We are a small assembly works for garden machines and sell through specialist dealers. Owners of small lawns want a robotic mower that they can carry out and start, with no boundary wire to lay.

1. Quantity is 4,000 a year. The works cost should stay under 350 euros.
2. The mower must find the edge of the grass by itself, back off and turn. The clippings stay on the lawn.
3. It must cut at least 190 mm wide and leave the grass between 35 and 55 mm high. The owner can change that height by at least 5 mm. The rated blade speed is 3,600 rpm.
4. It must climb a 45 % slope and travel at 15 m/min or more on level lawn.
5. One charge must last 3.75 hours at a mean draw of 45 W.
6. It must use the lithium pack that we already buy: 25.9 V, 6.9 Ah, 132 x 58 x 70 mm, 1.08 kg. Its charger gives 29.4 V and 2 A and ends in two sprung clips, shaped to grip 16 mm balls.
7. One person carries it. It may weigh 9 kg and measure 500 x 420 x 230 mm overall. Any carrying point must stand a pull of 200 N.
8. It stays outdoors in rain and wet clippings, and meets stones and kerbs.
9. It must satisfy IEC 60335-2-107. The blade must be at rest within 2 seconds of a stop command, a lift or a tilt.
10. Dealers must be able to change the blade or mend a failed wheel drive with ordinary hand tools.
11. We buy our tooling outside, and the budget has no room for left and right, or front and rear, versions of the same tool. Assembly is by hand, with nothing heavier than an arbor press.

# The design

The slope and the overall size shape this machine, so I start with them. At the full 9 kg the mower weighs 88 N. On a 45 % slope (24 degrees) gravity pulls back with 36 N, and I allow 12 N for rolling in grass. With 160 mm wheels that is 48 N x 0.08 m = 3.8 N m, or 1.9 N m per side.

**The blade between the wheels**

A 220 mm blade gives margin on the 190 mm asked. Its guard is 241 mm across. With wheels ahead of it and behind it, the length would be at least 241 + 2 x 160 = 561 mm, which is over the limit. So the wheels stand beside the guard, two on each side, on axles 170 mm apart. That leaves 10 mm between the tyres. The price is an uncut strip: the blade reaches 110 mm from the centre line and the widest point of the machine 190 mm.

The blade motor stands upright and drives the blade directly. A belt from a motor beside it would save height, but the 230 mm limit doesn't ask for that. The motor is a brushed 60 W type, 0.16 N m at 3,600 rpm, on a 3 mm aluminium plate in the roof of the cutting chamber. The blade's draught cools it through the plate. The skirt is closed, so clippings are cut again, and it is arched at both ends to let grass in.

For the cutting height, the hub slides on the motor's D-shaft. The D takes the torque, and a slit collar with one M4 screw only holds the height. A washer on the shaft's end and the end of the shaft's flat stop it at 42 and 48 mm. If the collar slips, the blade can't fall off.

**Four driven wheels from two motors**

With two driven wheels carrying half the weight, a 45 % slope needs a grip of 0.9, which wet grass won't give. With all four driven it needs 0.45. Four gear motors would do it, but the cost aim rules them out. One motor per side drives the front wheel, and a toothed belt takes the drive 1:1 to the rear one. Steering is by running the sides at different speeds. Turning on the spot on level lawn, with 0.6 sideways grip, needs about 0.6 x 88 x 0.085 / 0.313 x 0.08 = 1.15 N m per side, plus 0.5 N m for rolling. The gear motor is rated at 3 N m and its driver allows 4 N m. At 36 rpm the mower covers 18 m/min.

Two 24-tooth pulleys at 170 mm need 460 mm of HTD 5M belt. I take a 470 mm belt, which goes on slack, and an idler on an eccentric presses on its back. If one rear wheel takes the whole 4 N m, the belt pulls 4 / 0.0191 = 209 N. Whether a 9 mm belt bears that has to be checked against its maker's rating; if it doesn't, belt and pulleys must be wider.

The front wheel is held by an M10 screw in its axle's end. That sets the bearings: a 12 mm axle would leave 1 mm of wall round the thread, before any flats are milled. At 15 mm there are 2.5 mm, and 1.5 mm at the flats. A 120 N bump at the tyre's middle puts 120 x 41 / 21.2 = 232 N on the outer 6902 bearing. With half the belt's pull on top that is about 340 N, against a static rating of 2.2 kN. The motor shaft floats in the axle's socket by 0.1 mm, so the gearbox gets torque and no wheel load.

Bearings seated in the plastic chassis would wander with creep and heat. Each side therefore has a die-cast aluminium plate and cover. Each casting has its two bearing seats and its dowel holes cut in one set-up, so the bearings of each axle line up. The same plate and cover fit left and right.

**Where the charger grips**

The clips want two 16 mm balls. Fixed to the body, they would need their own sealed openings. The rear axles already pass through seals, so I put one ball on the end of each: plus on the right, minus on the left. Every axle bearing sits in an acetal bush, which keeps the axle off the metal. Inside the wall, a bronze leaf presses a silver contact against another on the axle's centre, where nothing slides. The ball also locks the wheel nut. A diode keeps the pack's voltage off the poles, and a transistor lets the pack charge only between 0 and 45 °C.

**Feeling the edge, and stopping**

A camera costs too much here. Six probes hang under the body, three at each end, and living grass slows the charging of their electrodes. Their bodies end 21 mm above the ground, so even grass cut to 42 mm stands well up round them. The middle probe is 60 mm ahead of the wheels' contact line, or 0.2 s at full speed. The outer ones are only 21 mm ahead, so at a slanting edge a wheel may cross before the mower stops.

The bumpers are fixed, and an obstacle shows in wheel speed and current. A touched handle, a tilt, either key or the charger clears a latch that cuts and brakes all three drives in hardware. A lift by the body alone, held level, shows only when all six probes lose the grass. Wet clippings stuck to them can hide it, so the mower needs a lift sensor of its own that clears the latch. The wheels turn in fixed bearings and the shell is screwed down, so nothing moves yet when the body is lifted. Whether the shell should float or a sprung feeler should touch the ground, how far it travels and how it is sealed has still to be worked out.

**Pieces, wet and wiring**

The chassis is a moulded tub in glass-filled polypropylene, which carries everything. The shell is moulded in ASA for sunlight and closes on a silicone gasket. At 4,000 a year moulds and dies pay for the shaped pieces, and they ask for draft and even walls. The blade, motor plate and battery strap are laser-cut and need no tool. One bumper tool serves both ends and one handle tool both sides. Sponge gaskets close the axle and motor openings, O-rings the belt covers and probes, and a membrane vent lets the tub breathe.

The handles are die-cast bows with an oval section of 14 x 7 mm. I take 230 N, three times the expected weight. Even with its ends counted as hinges, the bow sees 230 x 164 / 4 / 67 = 140 MPa, against about 160 MPa at yield.

The battery lies across the rear and balances the gear motors at the front. The main board sits over those motors. The leads plug into the boards, none crosses a moving joint, and those to the shell let it lift by 100 mm.

The two drive sides are built on the bench, with an arbor press for the bearings. They slide into the tub from outside and are screwed on. Then come the cutting unit, boards, battery, shell, bumpers, wheels and, last, the blade. The blade comes off with four screws. For a belt, the wheels, cover and rear axle of its side come off. A wheel motor also needs the shell off, which means 20 screws in bumpers and shell, and then six in the main board, as its plug lies under that.

**Against the brief**

- Cost: not costed. Two gear motors instead of four, brushed motors, probes and shared tools serve it. Parts, tools and labour have to be priced against the 350 euros before release.
- Edge finding: to be tested, above all on thin lawn and slanting edges, for which the outer probes may have to move forward.
- Mulching: to be tested in wet grass.
- Cut: met, 220 mm wide against 190, 42 to 48 mm high within 35 to 55, 6 mm of adjustment against 5. At the highest setting the screw on the shaft's end hangs 1.2 mm below the cutting edges and brushes the stubble.
- Blade speed: 3,600 rpm is the motor's rating at 24 V. A full pack gives 29.4 V, so the controller pulses the supply down to a mean of 24 V; to be tested.
- Slope: the torque is there, 1.9 N m per side against 3 rated, and about 3 when it also turns, against the driver's limit of 4. Grip on wet grass is to be tested, and so is parking, as only gear friction and shorted windings hold the wheels.
- Speed: met on level lawn, 18 m/min against 15.
- Run time: met by calculation with a new pack, 25.9 x 6.9 / 45 = 3.97 hours against 3.75, if the pack gives its full rated capacity; a discharge test must confirm that. Once the pack has lost 6 % of its capacity, it falls short. Whether an aged pack must last as long is still to be asked of the buyer; if so, the mean draw must fall. Heavy grass at 4 A cuts it to 1.7 hours.
- Pack and charger: met, a pocket with about 0.6 mm to spare on each side of the 132 x 58 mm pack, and 16 mm balls on both sides.
- Mass and size: met, 7.9 kg and 442 x 380 x 204 mm over balls and handles, against 9 kg and 500 x 420 x 230 mm.
- Carrying pull: the handle holds, with 140 MPa against 160 at 230 N, where 200 N is asked. The shell and its screws under a one-sided pull are to be tested.
- Rain, stones and kerbs: to be tested.
- Safety: missed. The model doesn't have the lift sensor, and a child's fingers can get between the guard pins. Braked through a resistor alone, the blade would take an estimated 1.8 s to stop, which leaves little margin, as the braking fades when the blade slows. So below 900 rpm a second transistor bridges the resistor, and the winding itself keeps the current near 7 A. With 0.0006 kg m² of inertia the blade slows to 900 rpm, a quarter of its speed, in 0.0006 x 377 / 0.4 x ln 4 = 0.8 s. I allow 0.5 s for the rest, so 1.3 s in all; to be tested. The skirt reaches only 4 mm below the lowest blade at the grass inlets. Probes and guard pins stand before the inlets and end 21 mm above the ground. A single pin between neighbouring probes would leave gaps of up to 37 mm, enough for toes, so three stand there and leave 15 mm at most. They hold back some grass; how much is to be tested. Closer pins would hold back more, so the spacing that keeps fingers out and still lets the grass in has to be worked out in trials. Whether a child's hand can still reach the blade from below, or from the side between the tyres, is to be tested.
- Dealer service: met with hand tools, though a wheel motor is slow work.
- Tooling and assembly: met, with no left and right or front and rear pairs, and nothing heavier than an arbor press.

design.py (build123d, millimetres) builds the pieces and their assembly, and ends with product, the parts list, where each made piece names the folder of its shop programs. Its other words: bodies: what moves as one, the first standing still; joins: how the copies of a body hold; joints: a tree, each at 0 in the pose drawn; holds_by: the pair that keeps a setting, or hand, or load; flexible: thin and springy; stops: copies that meet at the end of a range; couples: gears, screws, belts and cables; rolls: how it runs on the floor; cables: drawn only; order: each copy with the way it comes from, and how far; show: about six seconds of the product at work; along: threaded on before the wire is fixed; yearly: how many are made in a year; spec: the ratings, loads, sizes and flows of such a product; drives: what moves each axis; tolerances: datums, sizes and fits that matter, by piece. Part 1 of 3:

FILE: design.py
"""Robotic lawn mower with four driven wheels and grass probes. x runs along travel, the START/STOP end at -x; the left side lies at -y."""

import functools
import math

from build123d import *


# Axes
AXLE_X, AXLE_Z = 85, 80
WHEEL_FACE_Y = 174
BLADE_D, CUT_HEIGHT, CUT_TRAVEL = 220, 45, 3

# Shell
WALL = 3
OPENING_R, OPENING_Y, WAIST_R = 88, 166, 33  # the wheel openings, and the round that joins two of them
SPINE = [(0, 191), (54, 189), (94, 182.5), (133, 165), (177, 131), (200, 102), (214, 70), (218, 50)]  # x, z on the centre line
SPINE_DROP, SPINE_NOSE, SPINE_WIDEST, SPINE_WAIST = 10, 35, 49, 43  # half widths at which the spine has fallen by SPINE_DROP
CREASE_BLEND, SPINE_BLEND = 2, 18
# Across the shell: y, rise over the wheel opening, and how much further the shoulder flares toward the nose
SHOULDER = [(0, 5, 34), (36, 3, 28), (56, 2, 21.5), (78, 0.5, 12.5), (96, 0.5, 5), (108, 1, 1.5), (116, 1, 0.5), (121, 2, 0)]
ARCH = [(124, 6, 0), (128, 11.5, 0.5), (137, 17.5, 1), (150, 20.5, 1), (163, 18, 1), (171.5, 12, 0.5), (175.5, 4.5, 0), (176.5, -3, 0)]
SIDE_DRAFT = 1
RIM = [(0, 68), (36, 68), (106, 94), (116, 96), (124, 93), (168, 93), (171, 84), (200, 84)]  # y, z of the shell's lower edge

# Bumpers
BUMPER_T, BUMPER_GAP, BUMPER_LAP = 5.5, 0.3, 9
BUMPER_TOP = [(0, 77), (34, 76), (56, 83), (78, 92), (106, 102), (122, 109), (150, 109), (177, 108)]  # y, z
BUMPER_FOOT = [(0, 224, 45), (12, 223.5, 45), (24, 221.5, 45), (32, 218, 45), (46, 211, 51), (67, 199, 59), (103, 183, 68), (113, 180.5, 73), (118, 180.5, 78), (122, 185, 82)]  # y, x, z of the outer lower edge
PROW_X, PROW_LEAN, BUMPER_TIP_Y, WING_END_X = 221, 5.5, 123, 175  # the flat of the prow at its foot; where the band turns round the arch, and where it ends
WING_SCREW, WING_Z = (181, 160), RIM[4][1]  # each wing's lip lies under the shell's edge and is screwed to a boss there

# Handles
HANDLE_X, HANDLE_Y, HANDLE_Z = 82, 151, 200
HANDLE_W, HANDLE_T, HANDLE_END_X, HANDLE_END_Z = 14, 7, 93, 184.5
FOOT_D, FOOT_CROWN_R, FOOT_ROUND = 27, 109.1, 31
FOOT_SEAT_Z, FOOT_CONE, SPIGOT_D, SPIGOT_Z = 184, 5, 9, 175
HANDLE_BOSS_Z = SPIGOT_Z - 0.1  # the washer grips the shell by this much and then seats on the spigot, metal on metal
HANDLE_TAP, HANDLE_DRILL = 10.5, 12  # depths
DUCT = [(106, 150), (115, 150), (134.5, 169.5), (161.8, 169.5)]  # y, z of the lower edge of the duct for a handle's lead
DUCT_W, LID_T, LID_SCREWS = 20, 1.5, [(-12.8, 138.5), (12.8, 138.5)]

# Keypads: heights are measured square to the skin
KEYPAD_X, KEYPAD_Z, KEYPAD_TILT, KEYPAD_PROUD = 74, 186.6, 9, 0.4
KEYPAD_L, KEYPAD_W, KEY_L, KEY_W, LAMP_X = 63, 33, 26, 20, 21.5
KEYPAD_FLOOR, KEYPAD_BOARD_Z, KEYPAD_BOARD, KEYPAD_SCREWS = -3.2, -7.2, (53, 23), [(18.5, 5), (-18.5, -5)]
SWITCH_H, KEY_GAP, KEY_SQUEEZE, KEYPAD_PLUG, KEYPAD_PARTING = 1.9, 0.5, 0.7, (0, 0), -1.8

# Wheels: depths are measured from the face
TYRE_R, TYRE_W, TREAD_R, RIDGE_R, LUGS = 80, 35, 75.5, 79, 18
DISC_R, DISH_R, BOSS_R, RECESS_R = 68.5, 56, 26, 13.5
DISH_DEEP, BOSS_DEEP, RECESS_DEEP = 10, 3.5, 7
FACE_HOLES, FACE_HOLE_R, FACE_HOLE_D = 24, 61.5, 3.2
DISC_WALL, HUB_DEEP, DISC_RIBS, RIM_W, RIM_KEY_H = 3.3, 21.5, 8, 33, 1.5
TYRE_STRETCH, TYRE_LIP = 1.5, 1.2
BALL_D, BALL_Y, BALL_COLLAR = 16, 182, 13

# Chassis
TUB_X, TUB_Y, TUB_CORNER, TUB_TOP, TUB_WALL, DRAFT = 160, 106, 30, 120, 3.4, 0.6
FLOOR_Z, FLOOR_T, ROOF_T = 52.5, 3.2, 2
FLOOR_TOP = FLOOR_Z + FLOOR_T
GUARD_R, GUARD_Z, GUARD_INLET_Z = 118, 32, 38  # the skirt's edge at the sides, and where the grass comes in
CHAMBER_Z, TROUGH_R = 77, 19.7  # the floor is raised over the blade, and steps down round the wheel motors
DECK_Z, DECK = 66, [(150, 82), (175, 82), (200, 28)]  # the ledge under each nose
PORT_D, RING_W, RING_T, RING_SEAT = 39, 4, 2, 1.35  # the openings for motors and axles, and their gaskets
WINDOW = (76, 116, 20)  # the opening under the motor plate: length, width, corner
POST_FLOOR, POST_PILOT, GASKET_T, GASKET_SQUEEZE = 3, 17.4, 4, 0.8
PILOT_4, PILOT_3, PILOT_2 = 3.1, 2.3, 1.7  # holes for thread-forming screws
CLEAR_4, CLEAR_3 = 4.5, 3.4  # clearance holes


def four(x, y):
    return [(-x, -y), (-x, y), (x, -y), (x, y)]


SHELL_POSTS = [(x, y, z) for places, z in ((four(140, 70), 134), (four(25, 88), 125)) for x, y in places]  # where the shell's bosses stand on the chassis's posts
BUMPER_SCREWS, FLANGE_T = [(188, -20), (188, 20), (170, -68), (170, 68)], 3
PROBES, PROBE_D, PROBE_Z = [(-145, 0), (145, 0), *four(106, 96)], 30, 21  # under the body
GUARD_PINS, GUARD_PIN_D, GUARD_RIB_Z = [*four(133, 47), *four(136, 30), *four(122, 67)], 8, 29  # under the body: no gap between pins and probes is over 15
ELECTRODE_L, ELECTRODE_THREAD, ELECTRODE_HEAD, ELECTRODE_SLOT = 45, 12, (10, 2.6), (1.2, 1.3)
CORD, GLAND_D, GLAND_H, PROBE_TUBE_R = 1.5, 6.9, 2, 5.6  # the O-rings' cord, and the pocket for one round each electrode
PROBE_BORE = 5.3  # passes the electrode's M5 thread
MAIN_SWITCH_AT, MAIN_SWITCH_HOLE, MAIN_SWITCH_TIP, MAIN_SWITCH_TABS = (132, -89), 20, 10, (3.5, 22)  # under the left rear corner
VENT_AT, FLOOR_HOLE_D, CLIP_X, CLIP_Y, CLIP_Z = (-130, -22), 5.4, (0, 45), 100.4, 82  # the clips grip a cable against the wall
RIB_Y = TUB_Y - TUB_WALL / 2  # the shell's sealing rib
GROMMET_X, GROMMET_Z, GROMMET_HOLE, GROMMET_PANEL, HANDLE_WIRE = -HANDLE_X, 157.5, 8, 2, 2.4

# Drive sides: heights are measured outward from the chassis wall
CASE_R, RIM_R, WEB_T, JOINT_H = 25, 21, 3, 8  # the side plate's rim, outside and inside, and the face on which the cover seats
GROOVE_R, GROOVE_W, GROOVE_DEEP = 23, 2, 1.15  # for the O-ring
EAR_R, EAR_T, EAR_OUT, DOWEL_D, DOWEL_L = 4, 3, 29.5, 4, 10
DOWEL_SEAT, DOWEL_HOLE = DOWEL_D - 0.02, DOWEL_D + 0.05  # reamed: tight in the plate, free in the cover
CASE_SCREWS, CASE_DOWELS = four(70, EAR_OUT), [(-AXLE_X - EAR_OUT, 0), (AXLE_X + EAR_OUT, 0)]
MOUNTS, MOUNT_H, MOUNT_T, MOUNT_HOLE = four(118, 15), 9.5, 2.5, 5  # the plate's cups sit on bosses of the chassis
COVER_H, COVER_T, COVER_R = 29.5, 2, 22
BUSH_D, BUSH_BOSS_H, END_PLAY = 34, 11, 0.3
AXLE_D, BEARING_D, BEARING_W, INNER_BEARING, OUTER_BEARING = 15, 28, 7, 6, 27.2  # 6902
BUSH_SEAT_R, BUSH_R = (BEARING_D + 0.02) / 2, (BUSH_D - 0.04) / 2  # push fits, so that an axle lifts out by hand with its bearings
SEAL_D, SEAL_W, SEAL_AT, SEAL_LIP = 24, 5, 36.5, 1.5
COLLAR_D, COLLAR_FLATS, WHEEL_FLATS, WASHER_T, WASHER_D = 19, 16, 13, 1.5, 25
HUB_SEAT = WHEEL_FACE_Y - RECESS_DEEP - TUB_Y
AXLE_END = HUB_SEAT - 0.4  # short of the hub's face, so that screw or nut clamps the wheel
WHEEL_STOP = WHEEL_FACE_Y - HUB_DEEP - WASHER_T - TUB_Y
AXLE_START, SOCKET_FROM, SOCKET_TO, SOCKET_END, AXLE_TAP, AXLE_DRILL = 3.5, 8.5, 20.5, 36, 14.5, 18
PIN_D, PIN_END, NUT_END, STUD_END = 8, 0.2, HUB_SEAT + 8.5, HUB_SEAT + 16.7
BALL_CENTRE, BALL_TAP, BALL_DRILL = BALL_Y - TUB_Y - NUT_END, 10, 11.6
BALL_RELIEF_D, BALL_RELIEF_DEEP = 11.5, 1  # clears the axle's shoulder, so that the ball always bears on the nut
BELT_PITCH, BELT_W, BELT_TEETH, PULLEY_TEETH, BELT_BACK, BELT_LAND = 5, 9, 94, 24, 1.17, 0.57  # HTD 5M
BELT_TOOTH = [(0.6, 1.93), (1.1, 1.58), (1.42, 1.05), (1.55, 0.3), (1.85, 0)]  # half a tooth: along the belt, depth
TOOTH_GAP_R, TOOTH_GAP_DEEP, TOOTH_TIP_R = 1.6, 2.16, 0.48  # the pulley's HTD 5M groove
PITCH_R = PULLEY_TEETH * BELT_PITCH / (2 * math.pi)
PULLEY_AT, PULLEY_W, PULLEY_HUB, PULLEY_FLANGE_T, PULLEY_FLANGE_R = 14, 12, 0.5, 1.2, 20.7
BELT_AT = PULLEY_AT + PULLEY_HUB + PULLEY_W / 2
IDLER_BORE, IDLER_D, IDLER_W = 10, 26, 12  # 63000
IDLER_Y, IDLER_THROW = 4.35, 1.3  # here it takes up a belt of nominal length; its eccentric gives or takes 0.8 of belt
IDLER_BOSS_H, IDLER_TAP, IDLER_DRILL = 12, 7.8, 9.2
ECCENTRIC_D, ECCENTRIC_FLATS, ECCENTRIC_T, ECCENTRIC_H, ECCENTRIC_HOLE = 16, 13, 2, 9.5, 4.2
GEAR_MOTOR_D, GEARBOX_L, GEAR_CAN_L, ENCODER_L, GEAR_PILOT_D, GEAR_PCD = 36, 39.5, 57, 8, 22, 28
MOTOR_SHAFT_D, MOTOR_SHAFT_FLAT = 8, 3  # all three motors have a D-shaft, 8 by 7
SOCKET_PLAY, SOCKET_MOUTH, PILOT_BORE = 0.1, 8.5, GEAR_PILOT_D + 0.1  # the shaft floats in its socket, and so feels only torque
CONTACT_Z, CONTACT_T, CONTACT_W, CONTACT_HOLE, CONTACT_GUIDE = 110.5, 0.4, 9, 3.4, 5.5
CONTACT_EAR, CONTACT_KNEE, CONTACT_BEND, CONTACT_BEND_R, CONTACT_FREE = 5, 12.5, 20, 2, 8
RIVET_D, RIVET_H, RIVET_SHANK, RIVET_L, RIVET_DOME = 4, 1, 2, 2, 8  # silver contacts
RIVET_HOLE, RIVET_PRESS, RIVET_SEAT_DEEP = RIVET_SHANK + 0.1, 0.015, RIVET_L + 1

# Cutting unit
MOTOR_D, MOTOR_L, MOTOR_PILOT_D, MOTOR_PCD = 52, 90, 20, 30
MOTOR_PLATE, MOTOR_PLATE_T = (104, 144, 14), 3  # length, width, corner: the blade's draught cools the motor through it
PLATE_BOSSES = [*four(46.5, 36), (0, -66.5), (0, 66.5)]
MOTOR_Z = CHAMBER_Z + MOTOR_PLATE_T
BLADE_T, BLADE_DROOP, BLADE_SLOPE, BLADE_KNEE, BLADE_BEND_R = 1.5, 8, 18, 30, 4
BLADE_ARM_W, BLADE_TIP_W, BLADE_TAPER_X, BLADE_BEVEL, BLADE_ROOT_R = 40, 12, 64, 22, 5
HUB_D, HUB_FLANGE_T, HUB_NECK_D, HUB_H, HUB_PILOT_D, HUB_PCD, HUB_PLAY = 42, 6, 26, 16.5, 14, 33, 0.04
HUB_SLIT, HUB_CROSS_SLIT, HUB_HINGE_X = 2, 1, 8  # the neck is a clamping collar; both slits run past the bore, so that its jaws can close
CLAMP_X, CLAMP_Z, CLAMP_SEAT_Y, CLAMP_SEAT_D = -8, 11.75, 5.5, 7.5
HUB_ANGLE = 45  # the clamp's screw looks out between two arms
HUB_Z = CUT_HEIGHT + BLADE_DROOP + BLADE_T
SHAFT_END_Z, SHAFT_FLAT_Z = HUB_Z - BLADE_T - CUT_TRAVEL, HUB_Z + HUB_H + CUT_TRAVEL  # a washer on the shaft's end and the end of its flat stop the hub

# Battery and boards
BATTERY, BATTERY_X, PAD_T, PAD_FITTED = (58, 132, 70), 100, 4, 2.7
STRAP_W, STRAP_T, STRAP_SCREW_Y, STRAP_POST_Z = 24, 2, 80, 100
BATTERY_Z = CHAMBER_Z + PAD_FITTED
STRAP_Z = BATTERY_Z + BATTERY[2] + PAD_FITTED
BOARD_T = 1.6
MAIN_BOARD, MAIN_X, MAIN_Z = (84, 128), -94, 104
MAIN_HOLES = [*four(35, 59), (35, 0), (-35, 0)]
SENSOR_BOARD, SENSOR_X, SENSOR_Z, SENSOR_HOLES = (22, 64), 145, 72, [(0, -27), (0, 27)]
# Sockets, on their boards
MAIN_PLUGS = {"battery": (34, -45), "blade": (34, -29), "left motor": (34, -14), "right motor": (34, 14), "charger": (34, 29), "left handle": (34, 41.5), "right handle": (34, 50),
              "left encoder": (23, -4.5), "right encoder": (23, 2.5), "front probes": (-35, -17), "rear probes": (-35, 17), "front keypad": (-35, -40), "rear keypad": (-35, 40)}
SENSOR_PLUGS = {"main": (5.5, -11), "probes": (5.5, 14)}

UP = (Align.CENTER, Align.CENTER, Align.MIN)


def tan(degrees):
    return math.tan(math.radians(degrees))


def along(rows, at, column=1):
    """The value of a table's column where its first column is at."""
    a, b = next(((a, b) for a, b in zip(rows, rows[1:]) if at <= b[0]), rows[-2:])
    return a[column] + (b[column] - a[column]) * (at - a[0]) / (b[0] - a[0])


# The shell's skin is lofted across the mower. Each section is set out on rays: upright between the axles, and fanned about an axle beyond it.
RAYS = [(x, 90) for x in (0, 4, 9, 15, 22, 30, 39, 49, 60, 72)] + [(AXLE_X, angle) for angle in range(90, -15, -8)]


SPINE_LINE = Edge.make_spline([Vector(x, 0, z) for x, z in [(-x, z) for x, z in SPINE[:0:-1]] + SPINE])


@functools.cache
def spine_reach(x, angle):
    start, way = Vector(x, 0, AXLE_Z), Vector(math.cos(math.radians(angle)), 0, math.sin(math.radians(angle)))
    return (SPINE_LINE.closest_points(Edge.make_line(start, start + way * 200))[0] - start).length


def arch_reach(x, radius):
    """Up to two circles about the axles, and the round between them."""
    span = OPENING_R + WAIST_R
    if x < AXLE_X * (span - radius) / span:
        return math.sqrt(span**2 - AXLE_X**2) - math.sqrt((span - radius) ** 2 - x**2)
    return math.sqrt(radius**2 - (AXLE_X - x) ** 2)


def skin_point(row, x, angle):
    """Where a ray meets the skin: the shoulder or arch, blended into the spine."""
    y, rise, flare = row
    nose = (90 - angle) / 90
    shoulder = arch_reach(x, OPENING_R + rise + flare * nose**1.6)
    width = SPINE_WAIST + (SPINE_WIDEST - SPINE_WAIST) * math.sin(math.pi * min(nose, 1)) ** 2 + (SPINE_NOSE - SPINE_WAIST) * nose**2
    spine = spine_reach(x, angle) - SPINE_DROP * (y / width) ** 2.4
    blend = CREASE_BLEND + (SPINE_BLEND - CREASE_BLEND) * max(1 - nose, 0) ** 2
    reach = max(shoulder, spine) + max(blend - abs(shoulder - spine), 0) ** 2 / (4 * blend)
    up = reach * math.sin(math.radians(angle))
    return Vector(x + reach * math.cos(math.radians(angle)), y - up * tan(SIDE_DRAFT) * (y / ARCH[-1][0]) ** 4, AXLE_Z + up)


@functools.cache
def skin_rows(count=48):
    curve = Edge.make_spline([Vector(row) for row in SHOULDER + ARCH])
    return [(abs(p.X), p.Y, p.Z) for p in (curve.position_at(k / count) for k in range(count + 1))]


@functools.cache
def skin_net(inset=0.0):
    """The skin's points, section by section, moved inset square to the skin."""
    half = [[skin_point(row, *ray) for ray in RAYS] for row in skin_rows()]
    half = [[Vector(-p.X, p.Y, p.Z) for p in line[:0:-1]] + line for line in half]
    net = [[Vector(p.X, -p.Y, p.Z) for p in line] for line in half[:0:-1]] + half
    step = lambda line, k: (line[min(k + 1, len(line) - 1)] - line[k]).normalized() if k == 0 else (line[k] - line[k - 1]).normalized() + ((line[k + 1] - line[k]).normalized() if k + 1 < len(line) else Vector())
    moved = [[p - step(line, j).cross(step([other[j] for other in net], i)).normalized() * inset for j, p in enumerate(line)] for i, line in enumerate(net)]
    for i in (0, -1):  # the end sections stay flat
        moved[i] = [p - Vector(0, math.copysign(inset, p.Y), 0) for p in net[i]]
    return moved


@functools.cache
def skin_body(inset=0.0):
    """The solid under the skin, or under the inside of its wall."""
    net = skin_net(inset)
    guide = skin_net()[len(net) // 8]
    spacing = [sum((b - a).length for a, b in zip(guide[:k], guide[1:])) for k in range(len(guide))]
    return Solid.make_loft([Wire([Edge.make_spline(line, parameters=spacing), Edge.make_line(line[-1], line[0])]) for line in net])


def wheel_openings():
    """In the side view."""
    with BuildSketch(mode=Mode.PRIVATE) as opening:
        with Locations((-AXLE_X, AXLE_Z), (AXLE_X, AXLE_Z)):
            Circle(OPENING_R)
        fillet(opening.vertices().filter_by(lambda v: abs(v.X) < 1), WAIST_R)
        split(bisect_by=Plane.XZ.offset(5 - AXLE_Z), keep=Keep.BOTTOM)
    return opening.sketch


@functools.cache
def below_rim(reach=300):
    """All that lies under the shell's edge and in its wheel openings."""
    with BuildPart(mode=Mode.PRIVATE) as below:
        with BuildSketch(Plane.YZ):
            Polygon(*[(-y, z) for y, z in RIM[:0:-1]][::-1], (-reach, RIM[-1][1]), (-reach, 0), (reach, 0), (reach, RIM[-1][1]), *RIM[:0:-1], align=None)
        extrude(amount=reach, both=True)
        for side in (1, -1):
            with BuildSketch(Plane.XZ.offset(side * OPENING_Y)):
                add(wheel_openings())
            extrude(amount=reach - OPENING_Y, dir=(0, -side, 0))
    return below.part


def taper(radius, z0, z1, draft=DRAFT):
    """A round post or core pin that has this radius at z0 and widens toward z1."""
    return turned([(0, z0), (radius, z0), (radius + abs(z1 - z0) * tan(draft), z1), (0, z1)])


def ring_of(radius, count, start=0):
    return [(radius * math.cos(math.radians(start + 360 * k / count)), radius * math.sin(math.radians(start + 360 * k / count))) for k in range(count)]


def turned(outline):
    """The solid of revolution of an outline in radius and height."""
    return Solid.revolve(Face(Wire.make_polygon([(r, 0, z) for r, z in outline])), 360, Axis.Z)


def oval(length, width, z0, z1, draft):
    """An oval of this size at z0, which widens toward z1."""
    more = abs(z1 - z0) * tan(draft)
    return Solid.make_loft([Wire([Edge.make_ellipse(length / 2 + g, width / 2 + g, Plane.XY.offset(z))]) for z, g in ((z0, 0), (z1, more))])


def tub_block(levels):
    """A loft through the chassis's outline; each level is a height and how far the ends and the sides stand out."""
    with BuildPart(mode=Mode.PRIVATE) as block:
        for z, ends, sides in levels:
            with BuildSketch(Plane.XY.offset(z)):
                RectangleRounded(2 * (TUB_X + ends), 2 * (TUB_Y + sides), TUB_CORNER + sides)
        loft(ruled=True)
    return block.part


def fin(start, end, z0, z1, thick=1.5, draft=DRAFT):
    """A drafted rib between two points of the plan, with its tip at z1."""
    run = Vector(*end) - Vector(*start)
    root = thick / 2 + abs(z1 - z0) * tan(draft)
    levels = [Wire.make_rect(run.length + 2 * half, 2 * half, Plane(((start[0] + end[0]) / 2, (start[1] + end[1]) / 2, z), x_dir=run, z_dir=(0, 0, 1))) for z, half in ((z0, root), (z1, thick / 2))]
    return Solid.make_loft(levels, ruled=True)


KEYPAD_PLACES = [Rot(0, 0, turn) * Pos(KEYPAD_X, 0, KEYPAD_Z) * Rot(0, KEYPAD_TILT, 0) for turn in (180, 0)]
HANDLE_FEET = four(HANDLE_X, HANDLE_Y)
GROMMET_PLACES = [Pos(GROMMET_X, s * RIB_Y, GROMMET_Z) * Rot(-90 * s, 0, 0) for s in (-1, 1)]
DUCT_PLACES = [Pos(-HANDLE_X, 0) * Rot(0, 0, turn) for turn in (180, 0)]


def foot_seat(play=0.0):
    """The underside of a handle's foot: a shallow cone and a spigot."""
    rim, spigot = FOOT_D / 2 + play, SPIGOT_D / 2 + play
    sink = lambda r: FOOT_SEAT_Z - (FOOT_D / 2 - r) * tan(FOOT_CONE)
    end = SPIGOT_Z - 10 * play
    return turned([(0, end), (spigot, end), (spigot + 0.2, sink(spigot + 0.2)), (rim, sink(rim)), (rim + 2 * play, HANDLE_Z), (0, HANDLE_Z)])


def duct_walls(top):
    """Two walls run from the sealing rib round a handle's front boss, with a screw boss on each for their lid."""
    half, end, low = DUCT_W / 2, DUCT[-1][0] - 1.2, DUCT[0][1] - 1
    with BuildPart(mode=Mode.PRIVATE) as duct:
        add([fin((x, RIB_Y + 0.5), (x, end), top, low, 1.2, 0.55) for x in (-half, half)])
        add(fin((0.3 - half, end), (half - 0.3, end), top, low, 1.2, 0.55))
        with BuildSketch(Plane.YZ):
            Polygon((RIB_Y - 2, DUCT[0][1]), *DUCT[1:-1], (end + 2, DUCT[-1][1]), (end + 2, top), (RIB_Y - 2, top), align=None)
        extrude(amount=DUCT_W, both=True, mode=Mode.INTERSECT)
        with Locations(*[(x, y, DUCT[-1][1]) for x, y in LID_SCREWS]):
            add(taper(3, 0, 25))
            add(taper(PILOT_3 / 2 - 0.05, 11, 0, 0.25), mode=Mode.SUBTRACT)
    return duct.part


@functools.cache
def shell_room():
    """The room under the shell, less the sealing rib, bosses and pads that stand in it."""
    rib_z, middle, top = TUB_TOP + GASKET_T - GASKET_SQUEEZE, RIB_Y - TUB_Y, 200
    lean = (top - rib_z) * tan(0.55)
    with BuildPart(mode=Mode.PRIVATE) as inside:
        add(tub_block([(rib_z, middle + 0.8, middle + 0.8), (top, middle + 0.8 + lean, middle + 0.8 + lean)]))
        add(tub_block([(rib_z, middle - 0.8, middle - 0.8), (top, middle - 0.8 - lean, middle - 0.8 - lean)]), mode=Mode.SUBTRACT)
        with Locations(*SHELL_POSTS):
            add(taper(3.9, 0, 30))
            add(taper(PILOT_4 / 2 - 0.05, POST_PILOT, 0, 0.25), mode=Mode.SUBTRACT)
        with Locations(*HANDLE_FEET):
            add(turned([(0, HANDLE_BOSS_Z), (7.4, HANDLE_BOSS_Z), (7.6, FOOT_SEAT_Z - 3.5), (FOOT_D / 2 + 2.5, FOOT_SEAT_Z - 2.8), (FOOT_D / 2 + 3, top), (0, top)]))
        with Locations(*DUCT_PLACES):
            add(duct_walls(top))
        for x, y in four(*WING_SCREW):
            add(Pos(x, y) * taper(3.9, WING_Z, 140))
            add(fin((x + math.copysign(3, x), y), (x + math.copysign(10, x), y), 125, WING_Z + 1))
            add(Pos(x, y) * taper(PILOT_4 / 2 - 0.1, WING_Z + 25, WING_Z, 0.25), mode=Mode.SUBTRACT)
        with Locations(*KEYPAD_PLACES):
            add(oval(KEYPAD_L + 4, KEYPAD_W + 4, KEYPAD_FLOOR - 2.6, 3, KEYPAD_TILT + 2))
    with BuildPart(mode=Mode.PRIVATE) as room:
        add(skin_body(WALL))
        add(inside.part, mode=Mode.SUBTRACT)
    return room.part


@functools.cache
def shell_recesses():
    """The seats of handles and keypads."""
    with BuildPart(mode=Mode.PRIVATE) as recesses:
        with Locations(*HANDLE_FEET):
            add(foot_seat(0.15))
        with Locations(*KEYPAD_PLACES):
            add(oval(KEYPAD_L - 0.4, KEYPAD_W - 0.4, KEYPAD_FLOOR - 0.1, 3, KEYPAD_TILT + 2))
            add(oval(KEYPAD_BOARD[0] + 1, KEYPAD_BOARD[1] + 1, KEYPAD_FLOOR - 3.2, 0, KEYPAD_TILT + 2))
    return recesses.part


@functools.cache
def make_shell():
    with BuildPart() as shell:
        add(skin_body())
        add(below_rim(), mode=Mode.SUBTRACT)
        add(shell_room(), mode=Mode.SUBTRACT)
        add(shell_recesses(), mode=Mode.SUBTRACT)
        with Locations(*GROMMET_PLACES):
            Cylinder(GROMMET_HOLE / 2, 6, mode=Mode.SUBTRACT)  # drilled for the handles' wires
    return shell.part


@functools.cache
def make_duct_lid():
    """Shuts a handle's lead and its terminal off from the tyre."""
    (y0, z0), (y1, _), (y2, z2), (y3, _) = DUCT
    mitre = LID_T * tan(22.5)
    with BuildPart() as lid:
        with BuildSketch(Plane.YZ):
            Polygon((y0, z0 - LID_T), (y1 + mitre, z0 - LID_T), (y2 + mitre, z2 - LID_T), (y3, z2 - LID_T), *DUCT[::-1], align=None)
        extrude(amount=DUCT_W / 2 + 1, both=True)
        with BuildSketch(Plane.XY.offset(z2), mode=Mode.PRIVATE) as ears:
            with Locations((0, LID_SCREWS[0][1])):
                SlotCenterToCenter(2 * LID_SCREWS[1][0], 6.6)
        extrude(ears.sketch, amount=-LID_T)
        with Locations(*[(x, y, z2) for x, y in LID_SCREWS]):
            Cylinder(CLEAR_3 / 2, 2 * LID_T, mode=Mode.SUBTRACT)
    return lid.part


def skin_at(row, z):
    """The point of one section of the skin, at the nose, that has this height."""
    angle = 0
    for _ in range(4):
        point = skin_point(row, AXLE_X, angle)
        angle = math.degrees(math.asin((z - AXLE_Z) / math.hypot(point.X - AXLE_X, point.Z - AXLE_Z)))
    return skin_point(row, AXLE_X, angle)


@functools.cache
def bumper_sections():
    """For each section of the skin: the band's inner face from the top down, and the top and foot of its outer face."""
    rows = skin_rows()[:-1]
    tops = [skin_at(row, along(BUMPER_TOP, row[0])) for row in skin_rows()]
    plan = [Vector(b.Y - a.Y, a.X - b.X, 0).normalized() for a, b in zip([Vector(tops[1].X, -tops[1].Y)] + tops, tops[1:])]
    sections = []
    for row, top, normal in zip(rows, tops, plan):
        way = normal if row[0] > HANDLE_Y else Vector(1, 0, 0)
        out = lambda point, more: Vector(top.X, top.Y, point.Z) + way * (((point - top).dot(normal) + more) / way.dot(normal))
        rim = skin_at(row, min(along(RIM, row[0]), top.Z - BUMPER_LAP))
        lap = skin_at(row, (top.Z + rim.Z) / 2)
        if row[0] < BUMPER_TIP_Y:
            foot = Vector(along(BUMPER_FOOT, row[0]), top.Y, along(BUMPER_FOOT, row[0], 2))
            heel = out(Vector(min(foot.X, PROW_X), foot.Y, foot.Z), 0.5 - BUMPER_T)
        else:
            low = skin_at(row, RIM[-1][1] - 1)
            lap, rim = skin_at(row, top.Z - 5), skin_at(row, top.Z - 10)
            foot, heel = out(low, BUMPER_T + 0.5), out(low, BUMPER_GAP)
        inner = [out(top - Vector(0, 0, 0.5), BUMPER_GAP), out(lap, BUMPER_GAP), out(rim, BUMPER_GAP), heel]
        sections.append((inner, out(top - Vector(0, 0, 3), BUMPER_T + 0.5), foot))
    mirrored = lambda p: Vector(p.X, -p.Y, p.Z)
    return [([mirrored(p) for p in inner], mirrored(top), mirrored(foot)) for inner, top, foot in sections[:0:-1]] + sections


def bumper_crest(inner, top):
    return Edge.make_bezier(top, top + Vector(0, 0, 3) + (inner[0] - top) * 0.1, inner[0] + Vector(0, 0, 0.8) + (top - inner[0]) * 0.3, inner[0])


@functools.cache
def make_bumper():
    def section(inner, top, foot):
        return Wire([Edge.make_spline(inner, parameters=[0, 1, 2, 5]), Edge.make_line(inner[-1], foot), Edge.make_line(foot, top), bumper_crest(inner, top)])

    edge = [(PROW_X - 4, 10), (214, 24), (207.5, 38), (201, 56), (194, 70), (188.5, DECK[0][1] - 3)]
    lip = [(187, 129), (191, 133), (195.5, 144), (196.5, 153), (194.5, 163), (191.5, 167.5), (WING_SCREW[0] - 5, 167), (WING_SCREW[0] - 5, 140), (180, 130)]
    with BuildPart() as bumper:
        add(Solid.make_loft([section(*s) for s in bumper_sections()]))
        split(bisect_by=Plane((PROW_X, 0, BUMPER_FOOT[0][2]), z_dir=(1, 0, tan(PROW_LEAN))), keep=Keep.BOTTOM)
        with BuildSketch(Plane.XY.offset(DECK_Z)):  # the flange that closes the nose from below
            half = edge + [(TUB_X + 3, DECK[0][1] - 4)]
            Polygon(*half, *[(x, -y) for x, y in half[::-1]], align=None)
            with Locations(*BUMPER_SCREWS):
                Circle(CLEAR_4 / 2, mode=Mode.SUBTRACT)
        extrude(amount=FLANGE_T, dir=(0, 0, -1))
        with Locations(*[(WING_END_X, s * WHEEL_FACE_Y, WING_Z) for s in (-1, 1)]):
            Box(20, 30, 40, align=(Align.MAX, Align.CENTER, Align.CENTER), mode=Mode.SUBTRACT)
        for s in (-1, 1):
            with BuildSketch(Plane.XY.offset(WING_Z)):  # the wing's lip
                Polygon(*[(x, s * y) for x, y in lip][::s], align=None)
                with Locations((WING_SCREW[0], s * WING_SCREW[1])):
                    Circle(CLEAR_4 / 2, mode=Mode.SUBTRACT)
            extrude(amount=FLANGE_T, dir=(0, 0, -1))
    return bumper.part


def handle_body():
    """The handle as it is die-cast."""
    with BuildPart(mode=Mode.PRIVATE) as foot:
        add(foot_seat())
        add(crown(FOOT_CROWN_R, FOOT_ROUND, 20, 50).moved(Pos(AXLE_X - HANDLE_X, 0, AXLE_Z + FOOT_CROWN_R)), mode=Mode.INTERSECT)
    cores = [taper(1.5, SPIGOT_Z + HANDLE_DRILL, SPIGOT_Z - 1, 1.5), Pos(-8.6, 0) * taper(2.6, FOOT_SEAT_Z + 6.3, SPIGOT_Z, 4)]
    with BuildPart(mode=Mode.PRIVATE) as handle:
        with BuildLine(Plane.XZ) as bow:
            ThreePointArc((-HANDLE_END_X, HANDLE_END_Z), (0, HANDLE_Z), (HANDLE_END_X, HANDLE_END_Z))
        with BuildSketch(Plane(bow.line @ 0, x_dir=(0, 1, 0), z_dir=bow.line % 0)):
            Ellipse(HANDLE_W / 2, HANDLE_T / 2)
        sweep()
        split(bisect_by=Plane.XY.offset(FOOT_SEAT_Z + 0.5))
        with Locations(Pos(HANDLE_X, 0, 0), Pos(-HANDLE_X, 0, 0) * Rot(0, 0, 180)):
            add(foot.part)
            add(cores, mode=Mode.SUBTRACT)
    return handle.part


@functools.cache
def make_handle():
    with BuildPart() as handle:
        add(handle_body())
        with Locations((HANDLE_X, 0, SPIGOT_Z), (-HANDLE_X, 0, SPIGOT_Z)):
            add(tapped_hole(5, 0.8, HANDLE_TAP, HANDLE_DRILL), mode=Mode.SUBTRACT)
    return handle.part


def tapped_hole(d, pitch, thread, drilled):
    """A blind tapped hole that runs up from z = 0, with its drill's point."""
    core = (d - pitch) / 2
    return turned([(0, 0), (d / 2, 0), (d / 2, thread), (core, thread), (core, drilled), (0, drilled + core / tan(59))])


def crown(lengthwise, across, half_width, arc):
    """A solid whose top, at the origin, is curved by these two radii."""
    lean, axis = math.asin(half_width / across), Axis((0, 0, -lengthwise), (0, 1, 0))
    fall = across * (1 - math.cos(lean))
    with BuildPart(mode=Mode.PRIVATE) as block:
        with BuildSketch(Plane.YZ):
            with BuildLine():
                top = Bezier((-half_width, -fall), (0, half_width * math.tan(lean) - fall), (half_width, -fall), weights=[1, math.cos(lean), 1])
                Polyline(top @ 1, (half_width, -25), (-half_width, -25), top @ 0)
            make_face()
        revolve(axis=axis, revolution_arc=arc)
    return block.part.rotate(axis, -arc / 2)


def keypad_crown(lift):
    """The skin round a keypad, lifted."""
    return crown(380, 140, 36, 18).moved(Pos(0, 0, lift))


def keypad_sinks():
    """The key's hole, and the two lamp windows: thin places that the light shines through."""
    return [oval(KEY_L + 0.4, KEY_W + 0.4, KEYPAD_FLOOR - 1, 2, 1.5), *[Pos(x, 0) * taper(2.4, -0.6, 2, 10) for x in (-LAMP_X, LAMP_X)]]


@functools.cache
def make_keypad_plate():
    with BuildPart() as plate:
        add(oval(KEYPAD_L - 0.7, KEYPAD_W - 0.7, KEYPAD_FLOOR, KEYPAD_PARTING, KEYPAD_TILT + 2))
        extrude(plate.faces().sort_by(Axis.Z)[-1], amount=3)
        add(keypad_crown(KEYPAD_PROUD), mode=Mode.INTERSECT)
        add(keypad_sinks(), mode=Mode.SUBTRACT)
        with PolarLocations(LAMP_X, 2):
            add(taper(1.8, -1.7, KEYPAD_FLOOR - 1, 3), mode=Mode.SUBTRACT)
        with Locations(*KEYPAD_SCREWS):
            add(taper(2.2, KEYPAD_BOARD_Z, KEYPAD_FLOOR, 1))
            add(taper(PILOT_2 / 2, -1.6, KEYPAD_BOARD_Z, 0.3), mode=Mode.SUBTRACT)
    return plate.part


@functools.cache
def make_key():
    with BuildPart() as key:
        add(oval(KEY_L, KEY_W, 2, KEYPAD_FLOOR, 1))
        add(keypad_crown(2 * KEYPAD_PROUD), mode=Mode.INTERSECT)
        add(oval(KEY_L + 3, KEY_W + 3, KEYPAD_FLOOR + KEY_SQUEEZE, KEYPAD_BOARD_Z, 1))  # the foot is squeezed between plate and board, and keeps the rain out
        add(oval(KEY_L - 3, KEY_W - 3, -1.2, KEYPAD_BOARD_Z, 6), mode=Mode.SUBTRACT)
        add(taper(2, KEYPAD_BOARD_Z + SWITCH_H + KEY_GAP, -1, 5))
    return key.part


def double_flat(d, flats):
    with BuildSketch(mode=Mode.PRIVATE) as shape:
        Circle(d / 2)
        Rectangle(flats, d, mode=Mode.INTERSECT)
    return shape.sketch


def disc_face(inset=0.0):
    """The dished face in radius and height, or the back of its wall."""
    return [(0, -RECESS_DEEP - inset), (RECESS_R - 0.5 + 0.8 * inset, -RECESS_DEEP - inset), (RECESS_R + 0.5 + 0.8 * inset, -BOSS_DEEP - inset), (BOSS_R - 0.8 * inset, -BOSS_DEEP - inset),
            (BOSS_R + 1 - 0.8 * inset, -RECESS_DEEP - 0.5 - inset), (DISH_R - 4 + 0.7 * inset, -DISH_DEEP - inset), (DISH_R + 0.7 * inset, -inset)]


def face_holes():
    return [Pos(x, y) * taper(FACE_HOLE_D / 2 - 0.1, -DISC_WALL, 1, 2) for x, y in ring_of(FACE_HOLE_R, FACE_HOLES)]


@functools.cache
def make_wheel_disc():
    rim = RIM_W * tan(DRAFT)
    with BuildPart() as disc:
        with BuildSketch(Plane.XZ) as section:
            Polygon(*disc_face(), (DISC_R, 0), (DISC_R + rim, -RIM_W), (DISC_R - DISC_WALL + rim, -RIM_W), (DISC_R - DISC_WALL, -DISC_WALL), *disc_face(DISC_WALL)[::-1], align=None)
            for corner, radius in ((disc_face()[5], 7), (disc_face(DISC_WALL)[5], 7 + DISC_WALL), (disc_face()[3], 1.2), (disc_face()[4], 1), (disc_face()[6], 1), (disc_face()[2], 1), ((DISC_R, 0), 0.6)):
                fillet(section.vertices().sort_by_distance((*corner, 0))[0], radius)
        revolve(axis=Axis.Z)
        add(taper(AXLE_D / 2 + 3, -HUB_DEEP, -RECESS_DEEP - 1))  # hub, ribs and keys
        with BuildPart(mode=Mode.PRIVATE) as rib:
            with BuildSketch(Plane.YZ):
                Polygon((-0.7, 1 - HUB_DEEP), (0.7, 1 - HUB_DEEP), (0.95, 0), (-0.95, 0), align=None)
            extrude(amount=DISC_R)
            add(turned([(AXLE_D / 2 + 2, -TYRE_W), (AXLE_D / 2 + 2, -RECESS_DEEP - 2), *disc_face(0.6)[1:], (DISC_R - 1.5, -0.6), (DISC_R - 1.5, -TYRE_W)]), mode=Mode.INTERSECT)
        with Locations(*[Rot(0, 0, 360 * k / DISC_RIBS + 180 / FACE_HOLES) for k in range(DISC_RIBS)]):
            add(rib.part)
        with Locations(*[(x, y, 0) for x, y in ring_of(DISC_R, LUGS // 2)]):
            add(taper(RIM_KEY_H, -10, -RIM_W))
        add(face_holes(), mode=Mode.SUBTRACT)
        with BuildSketch(Plane.XY.offset(-RECESS_DEEP)):
            add(double_flat(AXLE_D + 0.12, WHEEL_FLATS + 0.1))
        extrude(amount=-HUB_DEEP, mode=Mode.SUBTRACT)
    return disc.part


@functools.cache
def make_tyre():
    """The rim's keys drive it and stop it inward; a lip drops behind the rim and stops it outward."""
    half, seat = TYRE_W / 2, DISC_R - TYRE_STRETCH  # stretched onto the rim
    with BuildPart(mode=Mode.PRIVATE) as lug:
        with BuildSketch():
            Polygon((DISC_R + 1, -2.6), (TYRE_R + 1, -0.7), (TYRE_R + 1, 0.7), (DISC_R + 1, 2.6), align=None)
        extrude(amount=-half)
        add(turned([(DISC_R, -0.6), (TYRE_R - 2.5, -1), (TYRE_R - 0.7, -3), (TYRE_R, -8), (TYRE_R, -half), (DISC_R, -half)]), mode=Mode.INTERSECT)
    with BuildPart() as tyre:
        with BuildSketch(Plane.XZ):
            with BuildLine():
                outer = ThreePointArc((DISC_R + 2.5, -0.3), (TREAD_R - 1.3, -5.5), (TREAD_R, 2 - half))
                Polyline(outer @ 1, (RIDGE_R, 1 - half), (RIDGE_R, -1 - half), (TREAD_R, -2 - half))
                inner = ThreePointArc((TREAD_R, -2 - half), (TREAD_R - 1.3, 5.5 - TYRE_W), (DISC_R + 2.5, -TYRE_W))
                Polyline(inner @ 1, (seat, -TYRE_W), (seat - TYRE_LIP, 1 - TYRE_W), (seat - TYRE_LIP, -RIM_W), (seat, -RIM_W), (seat, -0.3), outer @ 0)
            make_face()
        revolve(axis=Axis.Z)
        with Locations(*[Rot(0, 0, 360 * k / LUGS) for k in range(LUGS)], *[Pos(0, 0, -TYRE_W) * Rot(0, 0, 360 * (k + 0.5) / LUGS) * Rot(180, 0, 0) for k in range(LUGS)]):
            add(lug.part)
        with Locations(*[(x, y, 0) for x, y in ring_of(seat + 0.2, LUGS // 2)]):
            add(taper(RIM_KEY_H, -RIM_W, -9.5), mode=Mode.SUBTRACT)
    return tyre.part


@functools.cache
def make_charging_ball():
    """The charger's clip grips this ball: minus on the left, plus on the right. It also locks the axle's nut, as its pitch is finer."""
    with BuildPart() as ball:
        with Locations((0, 0, BALL_CENTRE)):
            Sphere(BALL_D / 2)
        split(bisect_by=Plane.XY)
        Cylinder(BALL_COLLAR / 2, 3, align=UP)
        add(tapped_hole(6, 1, BALL_TAP, BALL_DRILL), mode=Mode.SUBTRACT)
        Cylinder(BALL_RELIEF_D / 2, BALL_RELIEF_DEEP, align=UP, mode=Mode.SUBTRACT)
    return ball.part


PARTING_Z = DECK_Z + FLOOR_T
WALL_DRAFT, POST_DRAFT = 0.55, 2
TUB_DRAFT = tan(WALL_DRAFT)
MAIN_POSTS = [(MAIN_X + x, y) for x, y in MAIN_HOLES]
SENSOR_POSTS = [(end * SENSOR_X, y) for end in (-1, 1) for _, y in SENSOR_HOLES]
STRAP_POSTS = [(BATTERY_X, -STRAP_SCREW_Y), (BATTERY_X, STRAP_SCREW_Y)]
DECK_BOSSES = [(end * x, end * y) for end in (-1, 1) for x, y in BUMPER_SCREWS]


def side(s, x, out):
    """A place on the left (-1) or right (1) side, at axle height, with z pointing outward from the chassis wall."""
    return Pos(0, 0, AXLE_Z) * Rot(-90 * s, 0, 0) * Pos(x, 0, TUB_Y + out)


def wall_at(z):
    """The thickness of the chassis's side wall."""
    return TUB_WALL + (TUB_TOP - z) * TUB_DRAFT


def tub_room():
    return tub_block([(z, -wall_at(z), -wall_at(z)) for z in (FLOOR_TOP, TUB_TOP + 1)])


def guard_bore(z0, z1, more=0.0):
    """The inside of the skirt, which runs on up into the cutting chamber."""
    return turned([(0, z0), *[(GUARD_R + more - (z - GUARD_Z) * TUB_DRAFT, z) for z in (z0, z1)], (0, z1)])


def chamber(more):
    """The room over the blade in which grass stands up again and clippings whirl, grown by this much into its walls."""
    top, trough = CHAMBER_Z - FLOOR_T + more, TROUGH_R + FLOOR_T - more
    with BuildPart(mode=Mode.PRIVATE) as room:
        add(guard_bore(FLOOR_Z, top, more))
        with BuildSketch(Plane.YZ):
            half = [(TUB_Y - wall_at(z) + min(more, 2), FLOOR_Z + TUB_TOP - z) for z in (TUB_TOP, FLOOR_Z)]
            Polygon(*half, *[(-y, z) for y, z in half[::-1]], align=None)
        extrude(amount=TUB_X, both=True, mode=Mode.INTERSECT)
        with BuildSketch(Plane.XZ):
            with Locations((-AXLE_X, AXLE_Z)):
                Circle(trough)
                Rectangle(AXLE_X, 2 * trough, align=(Align.MAX, Align.CENTER))
        extrude(amount=TUB_Y, both=True, mode=Mode.SUBTRACT)
    return room.part


def window(more, z0, z1):
    """The opening under the motor plate, this much larger all round at z0, and widening toward z1."""
    with BuildPart(mode=Mode.PRIVATE) as block:
        for z, out in ((z0, more), (z1, more + (z1 - z0) * tan(1))):
            with BuildSketch(Plane.XY.offset(z)):
                RectangleRounded(WINDOW[0] + 2 * out, WINDOW[1] + 2 * out, WINDOW[2] + out)
        loft(ruled=True)
    return block.part


@functools.cache
def chassis_hollows():
    """What is cored from below: the cutting chamber, the posts, the guard pins, the O-rings' pockets and the ledges' screw holes."""
    with BuildPart(mode=Mode.PRIVATE) as hollows:
        add(chamber(0))
        with Locations(*PLATE_BOSSES):
            add(taper(3.8, CHAMBER_Z - 12, CHAMBER_Z, 1), mode=Mode.SUBTRACT)
        for x, y, top in SHELL_POSTS:
            add(Pos(x, y) * taper(4.3, top - POST_FLOOR, FLOOR_Z, 1))
        for posts, top, radius in ((MAIN_POSTS, MAIN_Z - 12, 2.1), (STRAP_POSTS, STRAP_POST_Z - 15, 2.6), (SENSOR_POSTS, SENSOR_Z - 12, 1.7)):
            with Locations(*posts):
                add(taper(radius, top, FLOOR_Z, POST_DRAFT))
        with Locations(*GUARD_PINS):
            add(taper(1.6, FLOOR_Z - 1, PROBE_Z, 0.55))
        with Locations(*PROBES):
            add(taper(GLAND_D / 2, FLOOR_Z, FLOOR_Z - GLAND_H, 0))
        with Locations(*DECK_BOSSES):
            add(taper(PILOT_4 / 2, DECK_Z + 11.5, DECK_Z - 1, 0.25))
    return hollows.part


@functools.cache
def chassis_ports():
    """What the two side cores form in the walls."""
    with BuildPart(mode=Mode.PRIVATE) as ports:
        for s in (-1, 1):
            with Locations(side(s, -AXLE_X, 0), side(s, AXLE_X, 0)):
                add(taper(PORT_D / 2, -6, 0, 1))
                add(taper(PORT_D / 2 + RING_W + 0.4, -RING_SEAT, 0, 1))
            add(Pos(0, 0, CONTACT_Z - AXLE_Z) * side(s, AXLE_X, 0) * taper(CONTACT_HOLE / 2, -5, 0, 1))
            with Locations(*[side(s, x, 0) * Pos(0, y) for x, y in MOUNTS]):
                add(taper(PILOT_4 / 2, -1.6, MOUNT_H, 0.25))
    return ports.part


def guard_rib(x, y):
    """Props a guard pin against the skirt."""
    root = math.copysign(math.sqrt((GUARD_R + 1) ** 2 - y**2) - 1, x)
    with BuildPart(mode=Mode.PRIVATE) as rib:
        add(fin((x, y), (root, y), FLOOR_Z + 1, GUARD_RIB_Z - 2, 2))
        split(bisect_by=Plane((x, y, GUARD_RIB_Z), z_dir=(math.copysign(tan(25), x), 0, 1)))
    return rib.part

@functools.cache
def make_chassis():
    swell, floor, roof, deck = (TUB_TOP - PARTING_Z) * TUB_DRAFT, FLOOR_TOP - 1, FLOOR_Z + ROOF_T, CHAMBER_Z - 1
    pocket = Vector(BATTERY[0] / 2 + 1.6, BATTERY[1] / 2 + 1.6)
    with BuildPart() as chassis:
        # Blade guard: a skirt round the blade, roofed where it stands out beyond the walls, and arched at both ends to let the grass in
        add(turned([(0, GUARD_Z), (GUARD_R + 2.2, GUARD_Z), (GUARD_R + 2.5, FLOOR_Z), (GUARD_R + 2.4, roof - 0.3), (TUB_Y - 1, roof), (0, roof)]))
        with BuildSketch(Plane.YZ):
            with BuildLine():
                arch = ThreePointArc((-TUB_Y, GUARD_Z), (0, GUARD_INLET_Z), (TUB_Y, GUARD_Z))
                Line(arch @ 1, arch @ 0)
            make_face()
        extrude(amount=TUB_X, both=True, mode=Mode.SUBTRACT)
        add([guard_rib(x, y) for x, y in GUARD_PINS])
        add(guard_bore(GUARD_RIB_Z, FLOOR_Z), mode=Mode.SUBTRACT)
        add(tub_block([(FLOOR_Z, swell - 0.3, 0), (PARTING_Z, swell, 0), (TUB_TOP, 0, 0)]))
        with Locations(*PROBES[2:]):  # lids for the probes that stand out likewise
            add(turned([(0, FLOOR_Z), (PROBE_D / 2, FLOOR_Z), (PROBE_D / 2 - 0.1, roof - 0.3), (PROBE_D / 2 - 6, roof), (0, roof)]))
        with BuildSketch(Plane.XY.offset(DECK_Z)):
            half = [*DECK, *[(x, -y) for x, y in DECK[::-1]]]
            Polygon(*half, align=None)
            Polygon(*[(-x, -y) for x, y in half], align=None)
        extrude(amount=FLOOR_T, dir=(0, 0, 1))
        for x, y in DECK_BOSSES:
            add(Pos(x, y) * taper(3.9, DECK_Z + 13.5, DECK_Z + 1))
            add(fin((math.copysign(TUB_X - 1, x), y), (x - math.copysign(3.5, x), y), DECK_Z + 1, DECK_Z + 11))
        with Locations(*[side(s, x, 0) * Pos(0, y) for s in (-1, 1) for x, y in MOUNTS]):
            add(taper(3.9, MOUNT_H, -1, 1))
        add(tub_room(), mode=Mode.SUBTRACT)
        add(chamber(FLOOR_T))
        # Floor ribs, battery pocket, cable clips and spring guides
        back = BATTERY_X + pocket.X
        add(fin((BATTERY_X - pocket.X, -60), (BATTERY_X - pocket.X, 60), deck, BATTERY_Z + 9, 1.8))
        add(fin((back, -38), (back, 38), floor, BATTERY_Z + 7, 1.8))
        for k in (-1, 1):
            add(fin((-TUB_X + 2, k * 36), (-113, k * 36), floor, FLOOR_TOP + 4))
            add(fin((back, k * 36), (TUB_X - 2, k * 36), floor, FLOOR_TOP + 4))
            add(fin((114, k * 36), (back, k * 36), floor, deck, 1.8))
            add(fin((74, k * pocket.Y), (94, k * pocket.Y), deck, BATTERY_Z + 9, 1.8))
            for x in CLIP_X:
                add(fin((x - 3, k * (CLIP_Y - 2.55)), (x + 3, k * (CLIP_Y - 2.55)), deck, CLIP_Z + 4))
            for x in (AXLE_X - CONTACT_GUIDE, AXLE_X + CONTACT_GUIDE):  # the contact spring lies between these two, and can't turn on its screw
                add(fin((x, k * (TUB_Y - 1.5)), (x, k * (TUB_Y - wall_at(CONTACT_Z) - 0.4)), floor, CONTACT_Z - 5, 1.2))
        # Posts
        for x, y, top in SHELL_POSTS:
            add(Pos(x, y) * taper(6.4, top + 1.5, floor, 1))
        with Locations(*SHELL_POSTS):
            add(turned([(0, -POST_FLOOR - 1), (2.15, -POST_FLOOR - 1), (2.25, 0), (4.15, 0), (4.6, 2), (0, 2)]), mode=Mode.SUBTRACT)
        for posts, top, radius, pilot, deep in ((MAIN_POSTS, MAIN_Z, 3.3, PILOT_3, 9.5), (STRAP_POSTS, STRAP_POST_Z, 4, PILOT_4, 12.5), (SENSOR_POSTS, SENSOR_Z, 3.3, PILOT_3, 9.5)):
            with Locations(*posts):
                add(taper(radius, top, floor, POST_DRAFT))
                add(taper(pilot / 2, top - deep, top + 1, 0.25), mode=Mode.SUBTRACT)
        # Spigots and glands for the grass probes, and the pins between them, which fend off stones and shoes
        with Locations(*PROBES):
            add(turned([(PROBE_D / 2 - 4, FLOOR_Z + 1), (PROBE_D / 2 - 3.8, FLOOR_Z - 2), (PROBE_D / 2 - 2.4, FLOOR_Z - 2), (PROBE_D / 2 - 2.1, FLOOR_Z + 1)]))
            add(taper(PROBE_TUBE_R, FLOOR_Z - GLAND_H, FLOOR_Z + 1, 3))
        with Locations(*GUARD_PINS):
            add(taper(GUARD_PIN_D / 2, PROBE_Z, FLOOR_Z + 1, 1))
        add([chassis_hollows(), chassis_pins(), chassis_ports()], mode=Mode.SUBTRACT)
    return chassis.part


@functools.cache
def chassis_pins():
    """What is cored from above through the floor and the chamber's roof."""
    with BuildPart(mode=Mode.PRIVATE) as pins:
        add([window(0, CHAMBER_Z - FLOOR_T, CHAMBER_Z + 1), window(RING_W + 0.4, CHAMBER_Z - RING_SEAT, CHAMBER_Z + 1)])
        with Locations(*PLATE_BOSSES):
            add(taper(PILOT_4 / 2, CHAMBER_Z - 10.5, CHAMBER_Z + 1, 0.25))
        with Locations(*PROBES, VENT_AT):
            add(taper(FLOOR_HOLE_D / 2, FLOOR_Z, FLOOR_TOP + 1, 1))
        add(Pos(*MAIN_SWITCH_AT) * taper(MAIN_SWITCH_HOLE / 2, FLOOR_Z, FLOOR_TOP + 1, 0.55))
    return pins.part


@functools.cache
def make_cover_gasket():
    """A U that sits on the wall's top edge."""
    with BuildPart() as gasket:
        with BuildSketch(Plane.XY.offset(-2.5), Plane.XY):
            RectangleRounded(2 * TUB_X + 3, 2 * TUB_Y + 3, TUB_CORNER + 1.5)
            RectangleRounded(2 * (TUB_X - TUB_WALL) - 3, 2 * (TUB_Y - TUB_WALL) - 3, TUB_CORNER - TUB_WALL - 1.5, mode=Mode.SUBTRACT)
        extrude(amount=GASKET_T)
        with BuildSketch():
            RectangleRounded(2 * TUB_X, 2 * TUB_Y, TUB_CORNER)
            RectangleRounded(2 * (TUB_X - TUB_WALL), 2 * (TUB_Y - TUB_WALL), TUB_CORNER - TUB_WALL, mode=Mode.SUBTRACT)
        extrude(amount=-3, mode=Mode.SUBTRACT)
    return gasket.part


@functools.cache
def make_port_gasket():
    with BuildPart() as gasket:
        Cylinder(PORT_D / 2 + RING_W, RING_T, align=UP)
        Cylinder(PORT_D / 2, RING_T, align=UP, mode=Mode.SUBTRACT)
    return gasket.part


WINDOW_SEAL = (WINDOW[0] + 2 * RING_W, WINDOW[1] + 2 * RING_W, WINDOW[2] + RING_W)


@functools.cache
def make_plate_gasket():
    with BuildPart() as gasket:
        with BuildSketch():
            RectangleRounded(*WINDOW_SEAL)
            RectangleRounded(*WINDOW, mode=Mode.SUBTRACT)
        extrude(amount=RING_T)
    return gasket.part


def stadium(radius, z0, z1, draft=0.0, length=2 * AXLE_X):
    """The outline of a drive side, with this radius at z0, widening toward z1."""
    with BuildPart(mode=Mode.PRIVATE) as block:
        for z, r in ((z0, radius), (z1, radius + abs(z1 - z0) * tan(draft))):
            with BuildSketch(Plane.XY.offset(z)):
                SlotCenterToCenter(length, 2 * r)
        loft(ruled=True)
    return block.part


def case_ears(z0, z1):
    """The lugs for the cover's screws and dowels, which widen toward z1."""
    neck = EAR_OUT - CASE_R + 0.5
    places = [Pos(x, y) * Rot(0, 0, math.copysign(90, y)) for x, y in CASE_SCREWS] + [Pos(x, y) * Rot(0, 0, 180 * (x < 0)) for x, y in CASE_DOWELS]
    return [place * Pos(-neck / 2, 0) * stadium(EAR_R, z0, z1, 2, neck) for place in places]


AXLE_SEATS = [(-AXLE_X, 0), (AXLE_X, 0)]
GEAR_SCREWS = ring_of(GEAR_PCD / 2, 4, 45)
IDLER_SCREW = (IDLER_THROW, IDLER_Y)


def mount_cups():
    """What the back half of the die forms in the side plate: room for the chassis's bosses, and the screws' holes."""
    cup = turned([(0, 0), (5, 0), (4.5, MOUNT_H), (MOUNT_HOLE / 2 + 0.15, MOUNT_H), (MOUNT_HOLE / 2, MOUNT_H + MOUNT_T), (0, MOUNT_H + MOUNT_T)])
    return [Pos(x, y) * cup for x, y in MOUNTS]


def side_plate_body(stock=0.0):
    """The side plate as it is die-cast, with this stock on the faces that are machined."""
    outside = CASE_R - stock * tan(1.6)
    with BuildPart(mode=Mode.PRIVATE) as plate:
        add(stadium(outside, JOINT_H + stock, 0, 1.6))
        add(case_ears(JOINT_H + stock, 0))
        for x, y in MOUNTS:
            root = (math.copysign(AXLE_X, x) + 0.6 * (x - math.copysign(AXLE_X, x)), 0.6 * y)
            add([Pos(x, y) * taper(6.4, MOUNT_H + MOUNT_T, 0, 2), fin(root, (x, y), 0, JOINT_H - 1, 5, 2)])
        add(mount_cups(), mode=Mode.SUBTRACT)
        pan = stadium(RIM_R - 0.25, WEB_T, JOINT_H + 1, 3)
        add(pan.fillet(0.6, pan.edges().group_by(Axis.Z)[0]), mode=Mode.SUBTRACT)
        add(fin((18 - AXLE_X, 0), (AXLE_X - 18, 0), WEB_T - 1, JOINT_H - 1, 2, 2))
        add(Pos(*IDLER_SCREW) * taper(4.5, IDLER_BOSS_H + stock, WEB_T - 1, 2))
        with Locations(*AXLE_SEATS):
            add(taper(BUSH_D / 2 + 1.9, BUSH_BOSS_H + stock, WEB_T, 1.7))
            add(taper(BUSH_D / 2 - stock - (0.45 if stock else 0), WEB_T + stock, BUSH_BOSS_H + 1, 3 if stock else 0), mode=Mode.SUBTRACT)
            add(taper(PILOT_BORE / 2 - stock * 1.5, 0, WEB_T + 1, 3 if stock else 0), mode=Mode.SUBTRACT)
    return plate.part


@functools.cache
def make_side_plate():
    """Alike for both sides."""
    with BuildPart() as plate:
        add(side_plate_body())
        with BuildSketch(Plane.XY.offset(JOINT_H)):
            SlotCenterToCenter(2 * AXLE_X, 2 * GROOVE_R + GROOVE_W)
            SlotCenterToCenter(2 * AXLE_X, 2 * GROOVE_R - GROOVE_W, mode=Mode.SUBTRACT)
        extrude(amount=-GROOVE_DEEP, mode=Mode.SUBTRACT)
        with Locations(*CASE_SCREWS):
            Cylinder(2, JOINT_H, align=UP, mode=Mode.SUBTRACT)  # M4
        with Locations(*CASE_DOWELS):
            Cylinder(DOWEL_SEAT / 2, JOINT_H, align=UP, mode=Mode.SUBTRACT)
        add(Pos(*IDLER_SCREW, IDLER_BOSS_H) * Rot(180, 0, 0) * tapped_hole(4, 0.7, IDLER_TAP, IDLER_DRILL), mode=Mode.SUBTRACT)
        with Locations(*AXLE_SEATS):
            add(turned([(0, BUSH_BOSS_H - 0.4), (BUSH_D / 2, BUSH_BOSS_H - 0.4), (BUSH_D / 2 + 0.4, BUSH_BOSS_H), (0, BUSH_BOSS_H)]), mode=Mode.SUBTRACT)
        with Locations(*[(x - AXLE_X, y) for x, y in GEAR_SCREWS]):
            Cylinder(CLEAR_3 / 2, WEB_T, align=UP, mode=Mode.SUBTRACT)
    return plate.part


BUSH_FOOT, BUSH_TOP, BUSH_LIP = INNER_BEARING - 1.1, INNER_BEARING + BEARING_W - 0.2, 1.8
BUSH_OUTSIDE = [(BUSH_R + BUSH_LIP, BUSH_TOP), (BUSH_R + BUSH_LIP, BUSH_BOSS_H), (BUSH_R, BUSH_BOSS_H), (BUSH_R, BUSH_FOOT + 0.6), (BUSH_R - 0.4, BUSH_FOOT)]
BUSH_INSIDE = [(BUSH_SEAT_R + 0.4, BUSH_TOP), (BUSH_SEAT_R, BUSH_TOP - 0.5), (BUSH_SEAT_R, INNER_BEARING), (BUSH_SEAT_R - BUSH_LIP, INNER_BEARING), (BUSH_SEAT_R - BUSH_LIP, BUSH_FOOT)]
